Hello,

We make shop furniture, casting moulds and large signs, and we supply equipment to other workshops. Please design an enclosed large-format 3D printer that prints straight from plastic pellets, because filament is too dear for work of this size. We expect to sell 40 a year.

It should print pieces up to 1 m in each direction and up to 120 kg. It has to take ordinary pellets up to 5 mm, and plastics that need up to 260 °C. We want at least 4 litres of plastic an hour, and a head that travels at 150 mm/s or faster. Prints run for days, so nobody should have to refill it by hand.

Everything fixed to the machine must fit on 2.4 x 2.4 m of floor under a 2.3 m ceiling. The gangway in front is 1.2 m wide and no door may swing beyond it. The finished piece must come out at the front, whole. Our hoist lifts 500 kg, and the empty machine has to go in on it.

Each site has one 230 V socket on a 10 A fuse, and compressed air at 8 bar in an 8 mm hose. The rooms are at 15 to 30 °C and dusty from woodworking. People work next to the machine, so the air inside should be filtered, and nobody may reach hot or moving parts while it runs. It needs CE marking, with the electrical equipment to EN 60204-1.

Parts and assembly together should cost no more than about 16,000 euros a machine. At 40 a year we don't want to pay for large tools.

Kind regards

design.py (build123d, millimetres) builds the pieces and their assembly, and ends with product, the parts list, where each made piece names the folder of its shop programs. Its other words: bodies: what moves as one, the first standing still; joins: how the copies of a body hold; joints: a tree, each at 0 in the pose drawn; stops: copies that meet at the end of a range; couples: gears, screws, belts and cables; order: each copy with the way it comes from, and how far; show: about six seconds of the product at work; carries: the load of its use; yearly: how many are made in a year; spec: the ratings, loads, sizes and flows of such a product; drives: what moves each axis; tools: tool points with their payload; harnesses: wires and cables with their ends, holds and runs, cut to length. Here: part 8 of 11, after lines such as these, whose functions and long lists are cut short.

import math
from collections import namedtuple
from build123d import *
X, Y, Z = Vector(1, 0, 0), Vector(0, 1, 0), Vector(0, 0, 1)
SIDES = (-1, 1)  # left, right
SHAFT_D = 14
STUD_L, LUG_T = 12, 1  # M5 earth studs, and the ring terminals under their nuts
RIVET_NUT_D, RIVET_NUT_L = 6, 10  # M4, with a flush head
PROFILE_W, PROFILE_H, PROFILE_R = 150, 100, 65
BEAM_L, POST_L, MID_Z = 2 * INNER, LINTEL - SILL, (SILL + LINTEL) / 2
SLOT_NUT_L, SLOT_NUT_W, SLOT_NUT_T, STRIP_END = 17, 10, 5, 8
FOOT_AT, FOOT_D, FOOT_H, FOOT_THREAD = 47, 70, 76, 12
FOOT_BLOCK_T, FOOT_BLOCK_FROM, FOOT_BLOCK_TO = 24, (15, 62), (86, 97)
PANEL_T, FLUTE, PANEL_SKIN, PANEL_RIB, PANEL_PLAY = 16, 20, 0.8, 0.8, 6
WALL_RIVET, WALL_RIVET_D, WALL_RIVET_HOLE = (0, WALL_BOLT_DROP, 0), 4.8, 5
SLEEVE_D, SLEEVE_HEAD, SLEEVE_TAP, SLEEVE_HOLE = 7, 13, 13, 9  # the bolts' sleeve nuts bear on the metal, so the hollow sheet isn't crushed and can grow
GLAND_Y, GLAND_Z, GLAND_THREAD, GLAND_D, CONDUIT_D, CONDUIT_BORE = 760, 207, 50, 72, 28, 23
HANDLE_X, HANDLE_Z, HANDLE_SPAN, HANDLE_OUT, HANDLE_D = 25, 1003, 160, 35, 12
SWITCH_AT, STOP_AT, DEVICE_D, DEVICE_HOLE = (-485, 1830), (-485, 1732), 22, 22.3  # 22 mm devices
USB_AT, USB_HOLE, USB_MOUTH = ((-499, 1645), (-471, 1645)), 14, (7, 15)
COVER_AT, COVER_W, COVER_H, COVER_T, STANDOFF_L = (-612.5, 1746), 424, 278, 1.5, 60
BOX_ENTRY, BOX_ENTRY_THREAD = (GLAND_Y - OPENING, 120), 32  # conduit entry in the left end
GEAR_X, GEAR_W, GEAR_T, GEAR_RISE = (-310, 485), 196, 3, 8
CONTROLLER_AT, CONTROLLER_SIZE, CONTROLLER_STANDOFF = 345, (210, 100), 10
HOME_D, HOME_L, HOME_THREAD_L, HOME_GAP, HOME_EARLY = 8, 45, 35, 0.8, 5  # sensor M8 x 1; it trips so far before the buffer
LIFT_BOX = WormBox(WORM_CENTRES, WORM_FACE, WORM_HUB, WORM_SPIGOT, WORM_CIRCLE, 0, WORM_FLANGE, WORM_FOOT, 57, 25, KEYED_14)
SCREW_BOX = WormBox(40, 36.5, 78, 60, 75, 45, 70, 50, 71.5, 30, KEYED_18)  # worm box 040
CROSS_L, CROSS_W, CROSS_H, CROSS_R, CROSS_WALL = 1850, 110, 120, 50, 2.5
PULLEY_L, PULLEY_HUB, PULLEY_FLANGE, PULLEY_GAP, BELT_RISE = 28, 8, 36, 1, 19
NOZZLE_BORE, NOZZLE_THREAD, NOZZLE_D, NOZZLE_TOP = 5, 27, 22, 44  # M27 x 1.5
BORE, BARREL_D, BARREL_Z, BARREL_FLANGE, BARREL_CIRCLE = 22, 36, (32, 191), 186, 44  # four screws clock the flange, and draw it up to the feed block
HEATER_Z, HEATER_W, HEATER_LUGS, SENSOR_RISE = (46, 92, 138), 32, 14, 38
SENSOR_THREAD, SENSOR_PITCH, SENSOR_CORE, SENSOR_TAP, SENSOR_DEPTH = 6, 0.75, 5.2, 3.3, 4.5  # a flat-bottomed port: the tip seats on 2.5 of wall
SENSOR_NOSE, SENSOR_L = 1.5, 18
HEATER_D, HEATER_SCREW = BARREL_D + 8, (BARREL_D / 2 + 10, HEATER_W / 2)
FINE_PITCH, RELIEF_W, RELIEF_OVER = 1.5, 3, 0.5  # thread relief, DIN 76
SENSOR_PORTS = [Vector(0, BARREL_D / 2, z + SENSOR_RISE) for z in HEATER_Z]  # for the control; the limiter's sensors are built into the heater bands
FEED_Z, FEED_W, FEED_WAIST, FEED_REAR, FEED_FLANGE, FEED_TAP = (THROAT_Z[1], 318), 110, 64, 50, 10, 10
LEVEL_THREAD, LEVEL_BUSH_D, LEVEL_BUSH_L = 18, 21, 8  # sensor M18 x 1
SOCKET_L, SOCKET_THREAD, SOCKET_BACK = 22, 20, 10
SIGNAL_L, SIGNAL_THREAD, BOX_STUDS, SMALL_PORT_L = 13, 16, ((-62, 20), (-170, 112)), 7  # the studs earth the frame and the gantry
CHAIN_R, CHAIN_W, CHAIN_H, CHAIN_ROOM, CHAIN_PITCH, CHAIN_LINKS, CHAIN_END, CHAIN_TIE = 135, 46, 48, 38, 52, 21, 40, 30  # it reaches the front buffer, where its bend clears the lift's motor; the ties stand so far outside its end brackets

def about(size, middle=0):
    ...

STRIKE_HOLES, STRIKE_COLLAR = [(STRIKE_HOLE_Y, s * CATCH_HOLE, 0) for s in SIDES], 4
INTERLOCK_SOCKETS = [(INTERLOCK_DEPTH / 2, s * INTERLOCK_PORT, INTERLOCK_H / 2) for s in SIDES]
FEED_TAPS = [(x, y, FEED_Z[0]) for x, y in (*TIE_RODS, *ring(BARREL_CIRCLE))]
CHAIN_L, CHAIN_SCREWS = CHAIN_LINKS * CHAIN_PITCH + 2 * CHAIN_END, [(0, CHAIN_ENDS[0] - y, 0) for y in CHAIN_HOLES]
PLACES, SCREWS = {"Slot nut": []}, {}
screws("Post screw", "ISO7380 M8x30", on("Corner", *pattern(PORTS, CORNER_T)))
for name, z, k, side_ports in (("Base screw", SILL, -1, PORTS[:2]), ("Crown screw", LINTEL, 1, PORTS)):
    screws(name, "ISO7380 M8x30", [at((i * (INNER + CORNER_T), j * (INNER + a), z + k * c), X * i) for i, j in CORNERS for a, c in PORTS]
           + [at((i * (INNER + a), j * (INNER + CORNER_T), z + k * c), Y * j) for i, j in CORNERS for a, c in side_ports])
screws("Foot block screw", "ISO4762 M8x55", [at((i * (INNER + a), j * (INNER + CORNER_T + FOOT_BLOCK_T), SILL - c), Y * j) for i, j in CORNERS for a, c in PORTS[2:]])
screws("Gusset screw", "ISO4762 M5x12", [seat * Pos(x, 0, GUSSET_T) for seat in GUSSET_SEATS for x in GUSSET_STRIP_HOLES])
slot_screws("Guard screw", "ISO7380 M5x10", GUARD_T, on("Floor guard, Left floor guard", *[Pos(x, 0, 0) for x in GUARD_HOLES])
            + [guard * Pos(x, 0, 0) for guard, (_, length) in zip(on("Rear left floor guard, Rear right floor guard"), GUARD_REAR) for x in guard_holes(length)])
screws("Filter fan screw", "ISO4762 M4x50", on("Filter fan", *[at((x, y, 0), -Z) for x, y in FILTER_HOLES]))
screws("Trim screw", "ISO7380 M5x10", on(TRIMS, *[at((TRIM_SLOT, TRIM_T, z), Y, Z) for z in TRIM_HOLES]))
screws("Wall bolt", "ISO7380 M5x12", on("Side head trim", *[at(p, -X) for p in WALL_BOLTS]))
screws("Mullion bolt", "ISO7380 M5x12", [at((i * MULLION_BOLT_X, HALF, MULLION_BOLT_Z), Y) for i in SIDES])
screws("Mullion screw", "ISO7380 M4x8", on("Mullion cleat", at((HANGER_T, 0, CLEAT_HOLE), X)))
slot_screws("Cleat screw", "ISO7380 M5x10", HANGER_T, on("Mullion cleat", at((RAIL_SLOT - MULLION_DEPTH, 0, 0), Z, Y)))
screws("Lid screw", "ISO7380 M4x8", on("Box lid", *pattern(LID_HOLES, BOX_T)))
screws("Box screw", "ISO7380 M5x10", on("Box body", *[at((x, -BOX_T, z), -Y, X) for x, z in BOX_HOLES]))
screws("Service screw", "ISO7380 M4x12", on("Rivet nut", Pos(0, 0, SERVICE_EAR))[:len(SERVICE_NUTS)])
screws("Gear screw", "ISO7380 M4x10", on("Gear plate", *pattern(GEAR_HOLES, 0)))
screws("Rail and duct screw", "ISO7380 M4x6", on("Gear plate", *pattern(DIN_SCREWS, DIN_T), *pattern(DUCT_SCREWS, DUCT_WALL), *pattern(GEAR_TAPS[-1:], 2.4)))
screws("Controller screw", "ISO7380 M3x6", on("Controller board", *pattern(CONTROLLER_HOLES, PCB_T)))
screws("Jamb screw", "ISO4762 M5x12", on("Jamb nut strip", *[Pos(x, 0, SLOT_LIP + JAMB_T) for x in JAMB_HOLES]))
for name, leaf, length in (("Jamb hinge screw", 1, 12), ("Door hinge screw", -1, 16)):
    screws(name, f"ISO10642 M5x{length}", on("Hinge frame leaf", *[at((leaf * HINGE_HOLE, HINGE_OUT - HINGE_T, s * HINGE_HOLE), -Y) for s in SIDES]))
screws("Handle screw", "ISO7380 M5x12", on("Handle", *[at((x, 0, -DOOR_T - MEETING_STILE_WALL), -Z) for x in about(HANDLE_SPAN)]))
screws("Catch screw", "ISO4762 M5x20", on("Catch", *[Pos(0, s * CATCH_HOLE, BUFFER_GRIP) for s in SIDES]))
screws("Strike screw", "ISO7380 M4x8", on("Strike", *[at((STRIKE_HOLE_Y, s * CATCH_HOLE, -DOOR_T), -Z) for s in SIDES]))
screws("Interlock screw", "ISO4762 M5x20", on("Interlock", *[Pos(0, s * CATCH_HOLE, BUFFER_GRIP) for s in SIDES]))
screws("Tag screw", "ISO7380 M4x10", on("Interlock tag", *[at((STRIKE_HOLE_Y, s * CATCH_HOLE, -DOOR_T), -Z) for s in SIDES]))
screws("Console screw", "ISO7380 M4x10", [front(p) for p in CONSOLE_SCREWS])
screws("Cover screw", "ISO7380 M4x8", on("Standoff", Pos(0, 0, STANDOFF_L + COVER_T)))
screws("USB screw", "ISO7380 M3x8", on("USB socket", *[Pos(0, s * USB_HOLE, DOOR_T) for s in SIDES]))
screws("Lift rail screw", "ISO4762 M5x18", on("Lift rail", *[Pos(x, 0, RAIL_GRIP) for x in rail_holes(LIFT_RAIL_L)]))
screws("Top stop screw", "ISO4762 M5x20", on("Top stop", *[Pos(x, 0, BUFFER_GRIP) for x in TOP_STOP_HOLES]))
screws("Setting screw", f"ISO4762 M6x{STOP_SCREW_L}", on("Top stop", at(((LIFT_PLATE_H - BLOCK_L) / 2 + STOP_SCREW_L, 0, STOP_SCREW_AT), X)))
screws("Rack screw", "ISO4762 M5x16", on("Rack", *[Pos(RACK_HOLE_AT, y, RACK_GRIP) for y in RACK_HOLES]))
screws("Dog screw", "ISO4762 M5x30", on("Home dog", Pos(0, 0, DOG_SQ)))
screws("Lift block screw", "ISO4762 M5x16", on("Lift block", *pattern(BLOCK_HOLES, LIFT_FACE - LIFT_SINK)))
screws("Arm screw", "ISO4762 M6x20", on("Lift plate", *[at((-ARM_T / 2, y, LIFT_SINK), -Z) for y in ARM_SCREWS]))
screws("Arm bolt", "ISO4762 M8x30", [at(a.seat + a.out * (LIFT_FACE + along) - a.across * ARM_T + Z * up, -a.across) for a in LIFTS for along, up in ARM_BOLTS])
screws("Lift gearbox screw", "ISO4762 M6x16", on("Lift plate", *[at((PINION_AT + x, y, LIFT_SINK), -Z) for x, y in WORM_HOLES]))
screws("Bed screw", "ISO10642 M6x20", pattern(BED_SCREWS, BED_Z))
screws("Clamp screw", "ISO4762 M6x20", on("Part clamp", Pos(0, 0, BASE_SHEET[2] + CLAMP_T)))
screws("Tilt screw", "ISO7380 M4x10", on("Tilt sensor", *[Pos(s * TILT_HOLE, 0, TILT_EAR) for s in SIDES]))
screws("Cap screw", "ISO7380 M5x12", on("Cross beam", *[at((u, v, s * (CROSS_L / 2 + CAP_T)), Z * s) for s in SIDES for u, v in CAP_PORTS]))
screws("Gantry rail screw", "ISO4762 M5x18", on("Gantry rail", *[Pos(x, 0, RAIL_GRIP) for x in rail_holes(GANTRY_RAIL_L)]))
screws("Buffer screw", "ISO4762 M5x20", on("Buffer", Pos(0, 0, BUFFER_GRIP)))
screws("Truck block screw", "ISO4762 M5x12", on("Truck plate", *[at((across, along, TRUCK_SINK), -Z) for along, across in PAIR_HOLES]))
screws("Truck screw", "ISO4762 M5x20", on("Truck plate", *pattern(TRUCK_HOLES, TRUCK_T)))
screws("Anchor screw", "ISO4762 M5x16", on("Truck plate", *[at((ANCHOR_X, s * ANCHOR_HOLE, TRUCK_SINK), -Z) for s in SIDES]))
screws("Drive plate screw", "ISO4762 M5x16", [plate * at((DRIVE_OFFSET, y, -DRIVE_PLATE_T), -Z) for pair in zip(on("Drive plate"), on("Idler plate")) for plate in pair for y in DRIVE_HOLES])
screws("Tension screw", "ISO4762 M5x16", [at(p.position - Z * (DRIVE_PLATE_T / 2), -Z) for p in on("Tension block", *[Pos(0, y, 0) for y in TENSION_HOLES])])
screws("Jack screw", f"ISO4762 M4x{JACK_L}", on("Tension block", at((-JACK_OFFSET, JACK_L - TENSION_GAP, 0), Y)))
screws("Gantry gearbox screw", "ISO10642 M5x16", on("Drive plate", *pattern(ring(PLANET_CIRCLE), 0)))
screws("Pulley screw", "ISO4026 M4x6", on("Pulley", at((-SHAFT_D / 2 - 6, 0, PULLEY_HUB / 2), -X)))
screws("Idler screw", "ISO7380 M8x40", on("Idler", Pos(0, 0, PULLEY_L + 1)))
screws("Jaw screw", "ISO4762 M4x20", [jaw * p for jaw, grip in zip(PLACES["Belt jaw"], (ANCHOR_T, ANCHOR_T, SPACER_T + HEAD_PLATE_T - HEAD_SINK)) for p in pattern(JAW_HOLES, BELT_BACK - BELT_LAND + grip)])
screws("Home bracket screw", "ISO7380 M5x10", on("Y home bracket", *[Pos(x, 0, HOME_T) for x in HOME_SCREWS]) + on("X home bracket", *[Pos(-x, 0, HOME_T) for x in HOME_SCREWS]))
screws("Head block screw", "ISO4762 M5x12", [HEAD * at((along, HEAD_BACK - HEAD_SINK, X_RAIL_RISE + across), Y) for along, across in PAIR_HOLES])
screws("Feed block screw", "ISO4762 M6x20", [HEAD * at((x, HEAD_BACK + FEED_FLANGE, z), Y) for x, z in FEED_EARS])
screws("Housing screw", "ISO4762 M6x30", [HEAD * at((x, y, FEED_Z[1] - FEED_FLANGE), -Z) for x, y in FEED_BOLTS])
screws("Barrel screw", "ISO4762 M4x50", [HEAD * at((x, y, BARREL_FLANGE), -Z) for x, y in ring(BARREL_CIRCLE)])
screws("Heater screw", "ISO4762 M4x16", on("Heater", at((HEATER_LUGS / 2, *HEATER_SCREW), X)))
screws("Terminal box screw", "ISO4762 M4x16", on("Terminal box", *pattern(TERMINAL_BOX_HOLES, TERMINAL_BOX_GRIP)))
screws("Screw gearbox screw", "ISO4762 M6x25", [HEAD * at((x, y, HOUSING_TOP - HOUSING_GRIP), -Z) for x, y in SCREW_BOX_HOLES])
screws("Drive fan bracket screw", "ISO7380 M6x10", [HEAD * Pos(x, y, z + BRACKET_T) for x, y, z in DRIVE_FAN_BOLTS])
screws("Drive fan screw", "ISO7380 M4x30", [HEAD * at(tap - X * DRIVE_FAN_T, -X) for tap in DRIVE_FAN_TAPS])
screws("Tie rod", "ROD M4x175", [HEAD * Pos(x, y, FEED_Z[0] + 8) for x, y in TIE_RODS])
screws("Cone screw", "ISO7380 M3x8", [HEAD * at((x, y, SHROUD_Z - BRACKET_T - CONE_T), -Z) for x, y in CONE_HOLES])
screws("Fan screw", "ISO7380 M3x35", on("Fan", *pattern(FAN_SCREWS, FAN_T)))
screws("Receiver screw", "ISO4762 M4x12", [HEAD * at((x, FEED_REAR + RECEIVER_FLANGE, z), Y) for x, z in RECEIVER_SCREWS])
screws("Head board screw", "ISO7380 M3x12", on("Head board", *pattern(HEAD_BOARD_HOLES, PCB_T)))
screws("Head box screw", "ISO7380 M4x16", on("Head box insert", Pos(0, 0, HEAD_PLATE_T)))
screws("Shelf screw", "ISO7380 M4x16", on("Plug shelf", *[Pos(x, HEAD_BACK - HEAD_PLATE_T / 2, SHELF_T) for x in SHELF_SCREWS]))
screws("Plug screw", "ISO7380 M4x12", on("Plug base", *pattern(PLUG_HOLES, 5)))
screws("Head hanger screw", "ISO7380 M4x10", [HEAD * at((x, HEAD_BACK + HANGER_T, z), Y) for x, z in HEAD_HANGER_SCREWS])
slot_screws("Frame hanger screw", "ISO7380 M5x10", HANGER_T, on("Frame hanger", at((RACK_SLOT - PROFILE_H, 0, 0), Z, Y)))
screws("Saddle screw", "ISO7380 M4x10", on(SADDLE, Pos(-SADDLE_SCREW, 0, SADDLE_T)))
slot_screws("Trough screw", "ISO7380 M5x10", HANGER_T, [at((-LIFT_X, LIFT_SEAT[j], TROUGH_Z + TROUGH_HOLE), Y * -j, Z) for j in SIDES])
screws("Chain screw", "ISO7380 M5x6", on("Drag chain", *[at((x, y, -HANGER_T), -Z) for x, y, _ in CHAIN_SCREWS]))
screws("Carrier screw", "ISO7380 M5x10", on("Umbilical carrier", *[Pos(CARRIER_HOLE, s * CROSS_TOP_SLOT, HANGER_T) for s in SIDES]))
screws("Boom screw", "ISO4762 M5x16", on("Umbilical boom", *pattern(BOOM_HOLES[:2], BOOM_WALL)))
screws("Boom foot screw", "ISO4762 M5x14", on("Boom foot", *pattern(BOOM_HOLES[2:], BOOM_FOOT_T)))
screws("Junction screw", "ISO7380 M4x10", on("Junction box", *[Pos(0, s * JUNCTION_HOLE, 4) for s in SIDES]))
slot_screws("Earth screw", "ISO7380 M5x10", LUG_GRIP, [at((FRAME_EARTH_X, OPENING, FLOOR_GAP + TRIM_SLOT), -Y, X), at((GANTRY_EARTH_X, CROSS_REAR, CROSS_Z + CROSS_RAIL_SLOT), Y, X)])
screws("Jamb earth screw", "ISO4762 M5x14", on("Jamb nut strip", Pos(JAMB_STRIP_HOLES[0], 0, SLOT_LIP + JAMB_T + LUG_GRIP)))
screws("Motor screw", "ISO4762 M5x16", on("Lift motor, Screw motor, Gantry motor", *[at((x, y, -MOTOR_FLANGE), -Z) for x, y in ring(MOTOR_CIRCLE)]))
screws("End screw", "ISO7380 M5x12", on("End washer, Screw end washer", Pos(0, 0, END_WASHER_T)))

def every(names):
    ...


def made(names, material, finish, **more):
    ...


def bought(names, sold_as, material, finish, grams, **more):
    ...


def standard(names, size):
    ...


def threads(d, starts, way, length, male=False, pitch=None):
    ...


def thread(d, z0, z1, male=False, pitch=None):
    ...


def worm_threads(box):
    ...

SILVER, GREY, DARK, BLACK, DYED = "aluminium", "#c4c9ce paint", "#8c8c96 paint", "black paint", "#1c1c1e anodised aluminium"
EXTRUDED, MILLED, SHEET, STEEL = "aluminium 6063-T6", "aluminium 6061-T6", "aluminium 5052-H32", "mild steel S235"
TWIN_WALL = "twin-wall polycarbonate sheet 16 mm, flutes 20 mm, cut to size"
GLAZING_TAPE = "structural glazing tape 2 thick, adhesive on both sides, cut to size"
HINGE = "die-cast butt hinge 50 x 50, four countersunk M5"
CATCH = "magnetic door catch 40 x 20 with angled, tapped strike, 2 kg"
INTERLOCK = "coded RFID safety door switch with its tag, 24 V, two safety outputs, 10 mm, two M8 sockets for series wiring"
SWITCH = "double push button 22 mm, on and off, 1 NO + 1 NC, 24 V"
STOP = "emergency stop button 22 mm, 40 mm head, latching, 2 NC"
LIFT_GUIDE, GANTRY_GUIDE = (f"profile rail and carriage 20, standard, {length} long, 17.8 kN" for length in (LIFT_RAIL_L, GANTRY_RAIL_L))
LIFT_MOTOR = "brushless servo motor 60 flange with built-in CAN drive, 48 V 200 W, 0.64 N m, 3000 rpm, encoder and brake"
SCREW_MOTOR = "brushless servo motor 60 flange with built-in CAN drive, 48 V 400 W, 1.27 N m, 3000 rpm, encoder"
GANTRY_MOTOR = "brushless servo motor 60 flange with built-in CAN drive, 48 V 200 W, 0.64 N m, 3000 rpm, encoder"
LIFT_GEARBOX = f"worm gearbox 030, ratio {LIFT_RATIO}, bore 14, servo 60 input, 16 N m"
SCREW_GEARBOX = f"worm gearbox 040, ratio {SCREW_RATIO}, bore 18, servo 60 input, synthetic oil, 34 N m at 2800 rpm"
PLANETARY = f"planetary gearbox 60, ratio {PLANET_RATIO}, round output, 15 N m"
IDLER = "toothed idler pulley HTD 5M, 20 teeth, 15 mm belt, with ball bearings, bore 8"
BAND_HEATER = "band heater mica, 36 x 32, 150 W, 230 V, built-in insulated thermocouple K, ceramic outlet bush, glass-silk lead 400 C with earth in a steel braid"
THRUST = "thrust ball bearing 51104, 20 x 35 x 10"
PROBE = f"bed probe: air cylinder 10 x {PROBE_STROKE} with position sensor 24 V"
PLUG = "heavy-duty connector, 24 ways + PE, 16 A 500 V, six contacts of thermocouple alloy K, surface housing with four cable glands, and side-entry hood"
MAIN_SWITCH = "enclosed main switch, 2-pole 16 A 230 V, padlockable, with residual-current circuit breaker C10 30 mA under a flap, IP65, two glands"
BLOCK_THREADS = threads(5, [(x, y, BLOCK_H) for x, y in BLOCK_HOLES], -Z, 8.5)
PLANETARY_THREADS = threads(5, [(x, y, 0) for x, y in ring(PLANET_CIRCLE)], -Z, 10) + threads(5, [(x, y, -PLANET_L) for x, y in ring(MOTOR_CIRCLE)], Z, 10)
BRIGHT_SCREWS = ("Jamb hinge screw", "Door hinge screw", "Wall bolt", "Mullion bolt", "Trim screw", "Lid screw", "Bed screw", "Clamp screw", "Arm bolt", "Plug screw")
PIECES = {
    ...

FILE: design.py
    **made("Foot block", STEEL, BLACK, threads=threads(FOOT_THREAD, [(FOOT_AT, FOOT_BLOCK_FROM[1], 0)], Y, FOOT_BLOCK_TO[1] - FOOT_BLOCK_FROM[1])),
    **made("Drive plate, Idler plate, Tension block, Head hanger, Frame hanger, Mullion cleat, Umbilical carrier, Umbilical boom, Boom foot, Y home bracket, X home bracket, Drive fan bracket", STEEL, BLACK),
    **made("Lift arm, Lift nut strip, Gantry nut strip, Rack nut strip, Trim nut strip, Home dog, Top stop, Belt jaw, Part clamp", STEEL, "zinc steel"),
    **made("Gusset nut strip, Box nut strip, Catch nut strip, Cross nut strip, Drive nut strip", STEEL, "zinc steel"),
    **made("Box body, Left box end, Right box end, Box lid, Outlet pocket, Post nut strip, Upright nut strip, Jamb nut strip", "stainless steel 304", "stainless"),
    **made("Bed plate", "aluminium tooling plate", SILVER),
    **made("Truck plate, Belt anchor, Belt spacer, Plug shelf", MILLED, SILVER),
    **made("Lift plate, Head plate, Bearing housing", MILLED, DYED),
    **made("Pinion shaft, Thrust ring", "alloy steel 42CrMo4", "steel"),
    **made("Extruder screw, Feed bush", "nitriding steel 31CrMoV9", "steel"),
    **made("Feed block", MILLED, DYED, threads=threads(4, FEED_TAPS, Z, FEED_TAP)),
    **made("Throat", MILLED, SILVER),
    **made("Barrel", "nitriding steel 31CrMoV9", "steel", threads=thread(NOZZLE_THREAD, BARREL_Z[0], NOZZLE_TOP - RELIEF_W, pitch=FINE_PITCH)
           + threads(SENSOR_THREAD, SENSOR_PORTS, -Y, SENSOR_TAP, pitch=SENSOR_PITCH)),
    **made("Nozzle", "brass C360", "nickel", threads=thread(NOZZLE_THREAD, BARREL_Z[0], NOZZLE_TOP, True, FINE_PITCH)),
    **made("Thermal washer", "polyimide", "brown plastic"),
    **made("Heat barrier", "phenolic laminate", "black plastic"),
    **made("Heat cone", "aluminium 1050-H14", SILVER),
    **made("Receiver, Head box, Filter drum", "PA12", "black plastic"),
    **made("Gear plate, Umbilical trough, Arm shim", SHEET, SILVER),
    **made("Controller board, Head board", "FR4", "green plastic"),
    **bought("Top-hat rail", "DIN rail 35 x 7.5, cut to length", "steel", "zinc steel", 170),
    **bought("End clip", "end clip for 35 mm DIN rail, 5 wide", "PA6", "grey plastic", 5),
    **bought("Earth block", "earth terminal block for DIN rail, 14 ways, 4 mm2, bonded to the rail", "PA6 and brass", "#7fb23a plastic", 70),
    **bought("Mains filter", "EMC mains filter for DIN rail, 230 V 10 A, screw terminals for L, N and PE on both sides", "tinplate steel", "zinc steel", 260),
    **bought("Main switch", MAIN_SWITCH, "PC", "light grey plastic", 720),
    **bought("Main knob", MAIN_SWITCH, "PA6", "#d0283a plastic", 30),
    **bought("Rivet nut", "rivet nut M4, flush head, knurled", "steel", "zinc steel", 1.3, threads=thread(4, -RIVET_NUT_L, 0), set=True),
    **bought("Wall rivet", f"blind rivet {WALL_RIVET_D} x 8, dome head", "aluminium", SILVER, 0.5, set=True),
    **bought("Wall nut, Mullion nut", f"sleeve nut M5 x {PANEL_T}, flat head with hexagon socket", "steel", "nickel", 4.5, threads=thread(5, -PANEL_T, SLEEVE_TAP - PANEL_T)),
    **bought("Heater breaker", "circuit breaker 2-pole in one module, B3 230 V", "PA6-GF30 V0", "light grey plastic", 110),
    **bought("Control supply", "rail power supply 230 V to 24 V 5 A 120 W, with power-factor correction", "aluminium", SILVER, 600),
    **bought("Servo supply", "rail power supply 230 V to 48 V 20 A 960 W, with power-factor correction", "aluminium", SILVER, 1700),
    **bought("Contactor", "contactor 3-pole 9 A with mirror contact, coil 24 V DC with diode", "PA6-GF30 V0", "light grey plastic", 230),
    **bought("Limiter", "three-channel safety temperature limiter for DIN rail: latching thermal cut-out at 320 C on any channel, thermocouples K, 24 V, contact 230 V 3 A", "PA6-GF30 V0", "light grey plastic", 140),
    **bought("Heater relay", "solid state relay for DIN rail, 230 V 3 A, zero-crossing, control 24 V DC", "PA6-GF30 V0", "dark grey plastic", 55),
    **bought("Safety relay", "safety relay 24 V for emergency stop and door switches, with start, stop and contactor monitoring", "PA6-GF30 V0", "#e3cf55 plastic", 280),
    **bought("Front duct", "slotted wiring duct 25 x 40 with retaining fingers, short length", "PVC", "grey plastic", 60),
    **bought("Rear duct", "slotted wiring duct 25 x 40 with retaining fingers, long length", "PVC", "grey plastic", 135),
    **bought("Cord clip", "cable clamp, nylon P-clip for a cord of 8.5", "PA6", "black plastic", 2),
    **bought("Regulator", "compressed-air filter-regulator with lockable exhausting shut-off valve, gauge and 8 mm push-in fittings, 10 bar, 800 L/min", "aluminium and PC", "grey paint", 380),
    **bought("Valve block", "pneumatic solenoid valves 3/2 and 5/2 on a manifold, 24 V DC 3 W each, plug M8, IP65, push-in fittings and silencer", "aluminium", SILVER, 330),
    **bought("Hose cuff", "hose cuff 22 x 40 with a worm-drive clip at each end", "rubber PU", "black rubber", 40),
    **bought("Dust filter", "washable pleated dust filter cartridge 60 x 130, 0.1 m2, with rubber neck 40 and worm-drive clip", "polyester and rubber PU", "black rubber", 110),
    **bought("Shaft seal", "radial shaft seal DIN3760 AS 22 x 40 x 7, with dust lip", "rubber FKM", "brown rubber", 10),
    **bought("Grease nipple", "grease nipple DIN71412 A M6", "steel", "zinc steel", 3, threads=thread(6, -5.5, 0, True)),
    **bought("Terminal box", "earthed die-cast terminal box 50 x 45 x 30, IP65, with a five-pole ceramic terminal block 450 V and five cable glands", "aluminium", BLACK, 130),
    **bought("Head board spacer", "spacer sleeve 3.2 x 6 x 5", "PA6", "white plastic", 0.2),
    **bought("Left wall", TWIN_WALL + ", left", "PC", "clear", 8400),
    **bought("Right wall", TWIN_WALL + ", right", "PC", "clear", 8400),
    **bought("Rear wall", TWIN_WALL + ", rear", "PC", "clear", 4000),
    **bought("Rear left wall", TWIN_WALL + ", rear left", "PC", "clear", 4000),
    **bought("Wall grommet", "cable grommet, bore 15, for a hole of 22 in a wall of 16", "rubber EPDM", "black rubber", 6),
    **bought("Roof", TWIN_WALL + ", roof", "PC", "clear", 7800),
    **bought("Eye bolt", "eye bolt DIN580 M10, 230 kg, steel C15E, zinc-plated", "forged steel C15E", "zinc steel", 105, threads=thread(10, -17, 0, True)),
    **bought("Foot", "levelling foot M12 x 57, steel base 70, 500 kg", "steel", "zinc steel", 320, threads=thread(12, 19, FOOT_H, True)),
    **bought("Slot nut", "T-slot nut for profile, slot 6, M5, steel, with a spring ball that holds it in an upright slot, and ribs that cut through the anodising", "mild steel", "zinc steel", 6, threads=thread(5, -SLOT_NUT_T, 0)),
    **bought("Toothed washer", "toothed lock washer DIN6798 A 5.3", "spring steel", "zinc steel", 0.3),
    **bought("Wall gland", "conduit bulkhead gland M50 x 1.5 for conduit 28", "PA6", "black plastic", 90, threads=thread(GLAND_THREAD, -24, 0, True, 1.5)),
    **bought("Wall gland nut", "gland locknut M50 x 1.5", "PA6", "black plastic", 8, threads=thread(GLAND_THREAD, 0, 6, pitch=1.5)),
    **bought("Box gland", "conduit gland M32 x 1.5 for conduit 28", "PA6", "black plastic", 25, threads=thread(BOX_ENTRY_THREAD, -10, 0, True, 1.5)),
    **bought("Box gland nut", "gland locknut M32 x 1.5", "PA6", "black plastic", 5, threads=thread(BOX_ENTRY_THREAD, 0, 6, pitch=1.5)),
    **bought("Conduit", "corrugated conduit hose 28 x 23", "PA6", "dark grey plastic", 45, flexible=True),
    **bought("Hinge frame leaf, Hinge door leaf", HINGE, "zinc", "#e4e6e8 paint", 45),
    **bought("Handle", "bow handle 12 mm, 160 centres, M5", "aluminium", SILVER, 65, threads=threads(5, [(x, 0, 0) for x in about(HANDLE_SPAN)], Z, 12)),
    **bought("Catch", CATCH, "ferrite magnet in PA6", "grey plastic", 45),
    **bought("Strike", CATCH, "mild steel", "zinc steel", 20, threads=threads(4, STRIKE_HOLES, Z, STRIKE_COLLAR)),
    **bought("Interlock", INTERLOCK, "PBT", "#d0283a plastic", 45, threads=threads(8, INTERLOCK_SOCKETS[1:], X, SMALL_PORT_L, pitch=1)),
    **bought("Bridging plug", "terminating plug M8, 6 pins, bridged, for the end of a safety chain", "PUR and brass", "black plastic", 6, threads=thread(8, 1, SMALL_PORT_L, True, 1)),
    **bought("Interlock tag", INTERLOCK, "PBT with brass bushes", "#d0283a plastic", 25, threads=threads(4, STRIKE_HOLES, Z, 10)),
    **bought("Door seal", "hollow door stop profile for slot 6, cut to length", "rubber EPDM", "black rubber", 110),
    **bought("Jamb seal", "self-adhesive draught strip 10 x 10, cut to length", "foam", "black rubber", 22),
    **bought("Meeting seal", "self-adhesive brush strip 7 wide, low pile, cut to length", "felt", "dark grey felt", 10),
    **bought("Left pane tape", GLAZING_TAPE + ", left", "acrylic foam", "grey rubber", 110),
    **bought("Right pane tape", GLAZING_TAPE + ", right", "acrylic foam", "grey rubber", 125),
    **bought("Box fan", "snap-in cabinet filter fan 148 x 148 with mat G3, IP54, 24 V 5 W, 55 m3/h", "ABS and PBT", "light grey plastic", 420),
    **bought("Outlet mat", "filter mat G3, 10 thick, cut to size", "felt", "white felt", 2),
    **bought("Filter fan", "high-pressure axial fan 120 x 120 x 38, 24 V 12 W, 250 m3/h, 150 Pa", "PBT", "black plastic", 300),
    **bought("Carbon bag", "activated carbon granules in a refillable fleece bag, 0.37 L", "felt", "dark grey felt", 190),
    **bought("Thumb screw", "knurled thumb screw M4 x 8, with collar, head 16 x 9.5", "steel", "zinc steel", 8, threads=thread(4, -8, 0, True)),
    **bought("Home sensor", "inductive sensor M8, flush, 1.5 mm, PNP 24 V, lead with plug M8", "brass", "nickel", 14, threads=thread(HOME_D, 0, HOME_THREAD_L, True, 1)),
    **bought("Tilt sensor", "two-axis inclinometer, 0.01 degree, CAN, 24 V, plug M8", "aluminium", BLACK, 70),
    **bought("Signal socket", "panel socket M12 with leads, coded, 30 V 2 A, M16 x 1.5", "brass", "nickel", 18, threads=thread(SIGNAL_THREAD, -9, 0, True, 1.5)),
    **bought("Limiter socket", "panel socket M12 with six contacts and leads of thermocouple alloy K, M16 x 1.5", "brass", "nickel", 18, threads=thread(SIGNAL_THREAD, -9, 0, True, 1.5)),
    **bought("Signal socket nut", "locknut M16 x 1.5", "brass", "nickel", 3, threads=thread(SIGNAL_THREAD, 0, 3, pitch=1.5)),
    **bought("Screen", "open-frame touch panel computer 10.1 inch, 24 V 12 W", "glass and steel", "#3a3e45 plastic", 900),
    **bought("Standoff", f"hexagon standoff M4 x {STANDOFF_L}, tapped both ends", "brass", "nickel", 19, threads=thread(4, 0, 10) + thread(4, STANDOFF_L - 10, STANDOFF_L)),
    **bought("Power switch", SWITCH, "PA6", "black plastic", 18, threads=thread(DEVICE_D, -13, 0, True, 1.5)),
    **bought("On key", SWITCH, "PA6", "#2c8a6e plastic", 2),
    **bought("Off key", SWITCH, "PA6", "#d0283a plastic", 2),
    **bought("Switch contacts", SWITCH, "PA6", "grey plastic", 28),
    **bought("Stop body", STOP, "PA6", "grey plastic", 14, threads=thread(DEVICE_D, -13, 0, True, 1.5)),
    **bought("Stop head", STOP, "PA6", "#d0283a plastic", 14),
    **bought("Stop contacts", STOP, "PA6", "grey plastic", 28),
    **bought("Stop disc", "yellow backing disc 58 for a 22 mm device", "PVC", "#e3cf55 plastic", 3),
    **bought("Device nut", "fixing nut M22 x 1.5", "PA6", "grey plastic", 4, threads=thread(DEVICE_D, 0, 6, pitch=1.5)),
    **bought("USB socket", "USB-A panel socket with lead, 5 V", "PVC", "black plastic", 20, threads=threads(3, [(0, s * USB_HOLE, 0) for s in SIDES], -Z, 8)),
    **bought("Lift rail", LIFT_GUIDE, "bearing steel", "ground steel", 2830),
    **bought("Lift block", LIFT_GUIDE, "bearing steel", "ground steel", 300, threads=BLOCK_THREADS),
    **bought("Gantry rail", GANTRY_GUIDE, "bearing steel", "ground steel", 3090),
    **bought("Gantry block", GANTRY_GUIDE, "bearing steel", "ground steel", 300, threads=BLOCK_THREADS),
    **bought("Buffer", "polyurethane stop buffer 24 x 26 with steel sleeve, for M5", "rubber PU", "black rubber", 16),
    **bought("Rack", "gear rack module 1.5, 15 x 20 x 1300, drilled", "steel C45", "blackened steel", 2780),
    **bought("Lift motor", LIFT_MOTOR, "aluminium and steel", BLACK, 1280),
    **bought("Lift motor shaft", LIFT_MOTOR, "steel C45", "steel", 120),
    **bought("Screw motor", SCREW_MOTOR, "aluminium and steel", BLACK, 1180),
    **bought("Screw motor shaft", SCREW_MOTOR, "steel C45", "steel", 120),
    **bought("Gantry motor", GANTRY_MOTOR, "aluminium and steel", BLACK, 780),
    **bought("Gantry motor shaft", GANTRY_MOTOR, "steel C45", "steel", 120),
    **bought("Lift gearbox", LIFT_GEARBOX, "aluminium", BLACK, 800, threads=worm_threads(LIFT_BOX)),
    **bought("Lift worm wheel", LIFT_GEARBOX, "cast iron and bronze", "steel", 220),
    **bought("Lift worm", LIFT_GEARBOX, "case-hardening steel", "steel", 180),
    **bought("Screw gearbox", SCREW_GEARBOX, "aluminium", BLACK, 1550, threads=worm_threads(SCREW_BOX)),
    **bought("Screw worm wheel", SCREW_GEARBOX, "cast iron and bronze", "steel", 490),
    **bought("Screw worm", SCREW_GEARBOX, "case-hardening steel", "steel", 260),
    **bought("Gantry gearbox", PLANETARY, "steel and aluminium", SILVER, 750, threads=PLANETARY_THREADS),
    **bought("Gantry gearbox shaft, Gantry gearbox hub", PLANETARY, "steel", "steel", 85),
    **bought("Pulley", "timing pulley HTD 5M, 20 teeth, 15 mm belt, bore 14, keyway", "steel", "blackened steel", 110, threads=threads(4, [(-SHAFT_D / 2, 0, PULLEY_HUB / 2)], -X, 6)),
    **bought("Idler", IDLER, "aluminium 6061", SILVER, 35),
    **bought("Idler hub", IDLER, "steel", "steel", 30),
    **bought("X belt", "timing belt HTD 5M, 15 wide, steel cords, open, 3620 long", "rubber PU", "black rubber", 220, flexible=True),
    **bought("Y belt", "timing belt HTD 5M, 15 wide, steel cords, open, 3400 long", "rubber PU", "black rubber", 205, flexible=True),
    **bought("Key", "parallel key DIN6885 A 5 x 5 x 40, steel C45", "steel C45", "steel", 8),
    **bought("Screw key", "parallel key DIN6885 A 6 x 6 x 40, steel C45", "steel C45", "steel", 11),
    **bought("End washer", "shaft end washer 5.3 x 20 x 2", "steel", "zinc steel", 5),
    **bought("Screw end washer", "shaft end washer 5.3 x 25 x 2", "steel", "zinc steel", 7),
    **bought("Light strip", "LED strip in silicone, blue-violet, 1500 long, 24 V 10 W, self-adhesive", "PC", "#b9b0ff plastic", 150),
    **bought("Thrust housing washer", THRUST, "bearing steel 100Cr6", "ground steel", 14.4),
    **bought("Thrust balls", THRUST, "bearing steel 100Cr6 balls in a pressed steel cage", "bright steel", 9.8),
    **bought("Thrust shaft washer", THRUST, "bearing steel 100Cr6", "ground steel", 14.7),
    **bought("Heater", BAND_HEATER, "stainless steel sheath, mica", "stainless", 90, threads=threads(4, [(-2, *HEATER_SCREW)], -X, HEATER_LUGS / 2 - 2)),
    **bought("Heater bush", BAND_HEATER, "ceramic steatite", "ceramic steatite", 0.6),
    **bought("Barrel jacket", "insulating jacket for a barrel, sewn glass-fibre mat 5 thick, 44 x 110, 550 C", "glass fibre", "light grey felt", 20),
    **bought("Thermocouple", "screw-in thermocouple K, insulated junction, flat tip, M6 x 0.75, 400 C", "stainless steel", "stainless", 4,
             threads=thread(SENSOR_THREAD, SENSOR_NOSE, 8, True, SENSOR_PITCH)),
    **bought("Fan", "axial fan 40 x 40 x 28, 24 V 3 W, 25 m3/h", "PBT", "black plastic", 45),
    **bought("Drive fan", "axial fan 60 x 60 x 25, 24 V 3 W, 55 m3/h", "PBT", "black plastic", 65),
    **bought("Level sensor", "capacitive sensor M18, PNP 24 V, plug M12", "PBT", "dark grey plastic", 35, threads=thread(18, 0, 45, True, 1)),
    **bought("Sensor bush", "threaded insert M18 x 1, 21 x 8, knurled, for bonding", "brass", "brass", 7, threads=thread(LEVEL_THREAD, 0, LEVEL_BUSH_L, pitch=1)),
    **bought("Probe", PROBE, "stainless steel", BLACK, 75, threads=thread(12, -16, 0, True, 1.25)),
    **bought("Probe rod", PROBE, "stainless steel", "stainless", 20),
    **bought("Probe nut", "cylinder nose nut M12 x 1.25", "steel", "blackened steel", 6, threads=thread(12, 0, 6, pitch=1.25)),
    **bought("Plug base, Plug hood", PLUG, "aluminium", "#b8bcd0 paint", 280),
    **bought("Tie mount", "self-adhesive cable tie mount 28 x 28", "PA6", "white plastic", 2),
    **bought("Tie saddle", "screw-on cable tie saddle for M4, heat-stabilised, 200 N", "PA6", "black plastic", 2),
    **bought("Tie anchor", "push-in cable tie anchor for slot 6 or a hole of 6.2, 100 N", "PA6", "black plastic", 2),
    **bought("Drag chain", f"energy chain, inside {CHAIN_ROOM} x {CHAIN_ROOM}, bend radius {CHAIN_R}, {CHAIN_LINKS} links that open, end brackets with bushes M5", "PA6", "black plastic", 940,
             threads=threads(5, CHAIN_SCREWS, Z, 5)),
    **bought("Box socket", "hybrid panel socket M23 with solder cups, coded, 250 V 15 A, M20 x 1.5", "brass", "nickel", 55, threads=thread(SOCKET_THREAD, -10, 0, True, 1.5)),
    **bought("Heater socket", "power panel socket M23, 5 + PE, touch-proof, 630 V 20 A, M20 x 1.5", "brass", "nickel", 55, threads=thread(SOCKET_THREAD, -10, 0, True, 1.5)),
    **bought("Box socket nut", "locknut M20 x 1.5", "brass", "nickel", 6, threads=thread(SOCKET_THREAD, 0, 4, pitch=1.5)),
    **bought("Junction box", "passive distributor for 48 V and CAN, one M23 in, four M12 out, 20 A", "PA6", "black plastic", 380),
    **bought("Printed rotor", "printed spiral rotor, the work on the bed", "PLA", "#575b6b plastic", 18000, prop=True),
    **bought("Base sheet", "PLA sheet 5 mm, cut to size, under the work", "PLA", "#575b6b plastic", 318, prop=True),
    **standard("Screw bearing inner, Screw bearing outer", "BEARING 6004"),
    **standard("Cone nut, Fan nut", "ISO4032 M3"),
    **standard("Tie rod nut", "ISO4032 M4"),
    **standard("Gear standoff", f"STANDOFF M4x{GEAR_RISE}"),
    **standard("Controller standoff", f"STANDOFF M3x{CONTROLLER_STANDOFF}"),
    **standard("Earth nut", "ISO4032 M5"),
    **standard("Earth stud", f"STUD M5x{STUD_L}"),
    **standard("Home nut", "ISO4035 M8x1"),
    **standard("Jamb hinge nut", "CLINCH M5"),
    **standard("Arm nut", "ISO4032 M8"),
    **standard("Setting nut", "ISO4032 M6"),
    **standard("Foot nut", "ISO4035 M12"),
    **standard("Lid nut", "CLINCH M4"),
    **standard("Head box insert, Filter insert", "INSERT M4x8"),
    **standard("Standoff washer", "ISO7089 M4"),
    **{name: {"bought": size, **({"finish": "zinc steel"} if name in BRIGHT_SCREWS else {})} for name, size in SCREWS.items()},
}

# ======== Bodies, joints and drives ========
DOOR_FITTINGS = "Hinge door leaf, Door hinge screw, Handle, Handle screw, Strike, Strike screw, Interlock tag, Tag screw"
BELT_DRIVE_PIECES = "Drive plate, Idler plate, Tension block, Drive plate screw, Tension screw, Jack screw, Gantry gearbox, Gantry gearbox screw, Gantry motor, Idler hub, Idler screw"
POST_COPIES = ["Post-1", "Post-2", "Service post-1", "Post-3"]  # in the order of CORNERS
MEMBERS = {**{copy: (PROFILE_W, PROFILE_H, BEAM_L) for copy in every("Beam")}, **{copy: (PROFILE_W, PROFILE_H, POST_L) for copy in POST_COPIES}, "Cross beam-1": (CROSS_W, CROSS_H, CROSS_L)}
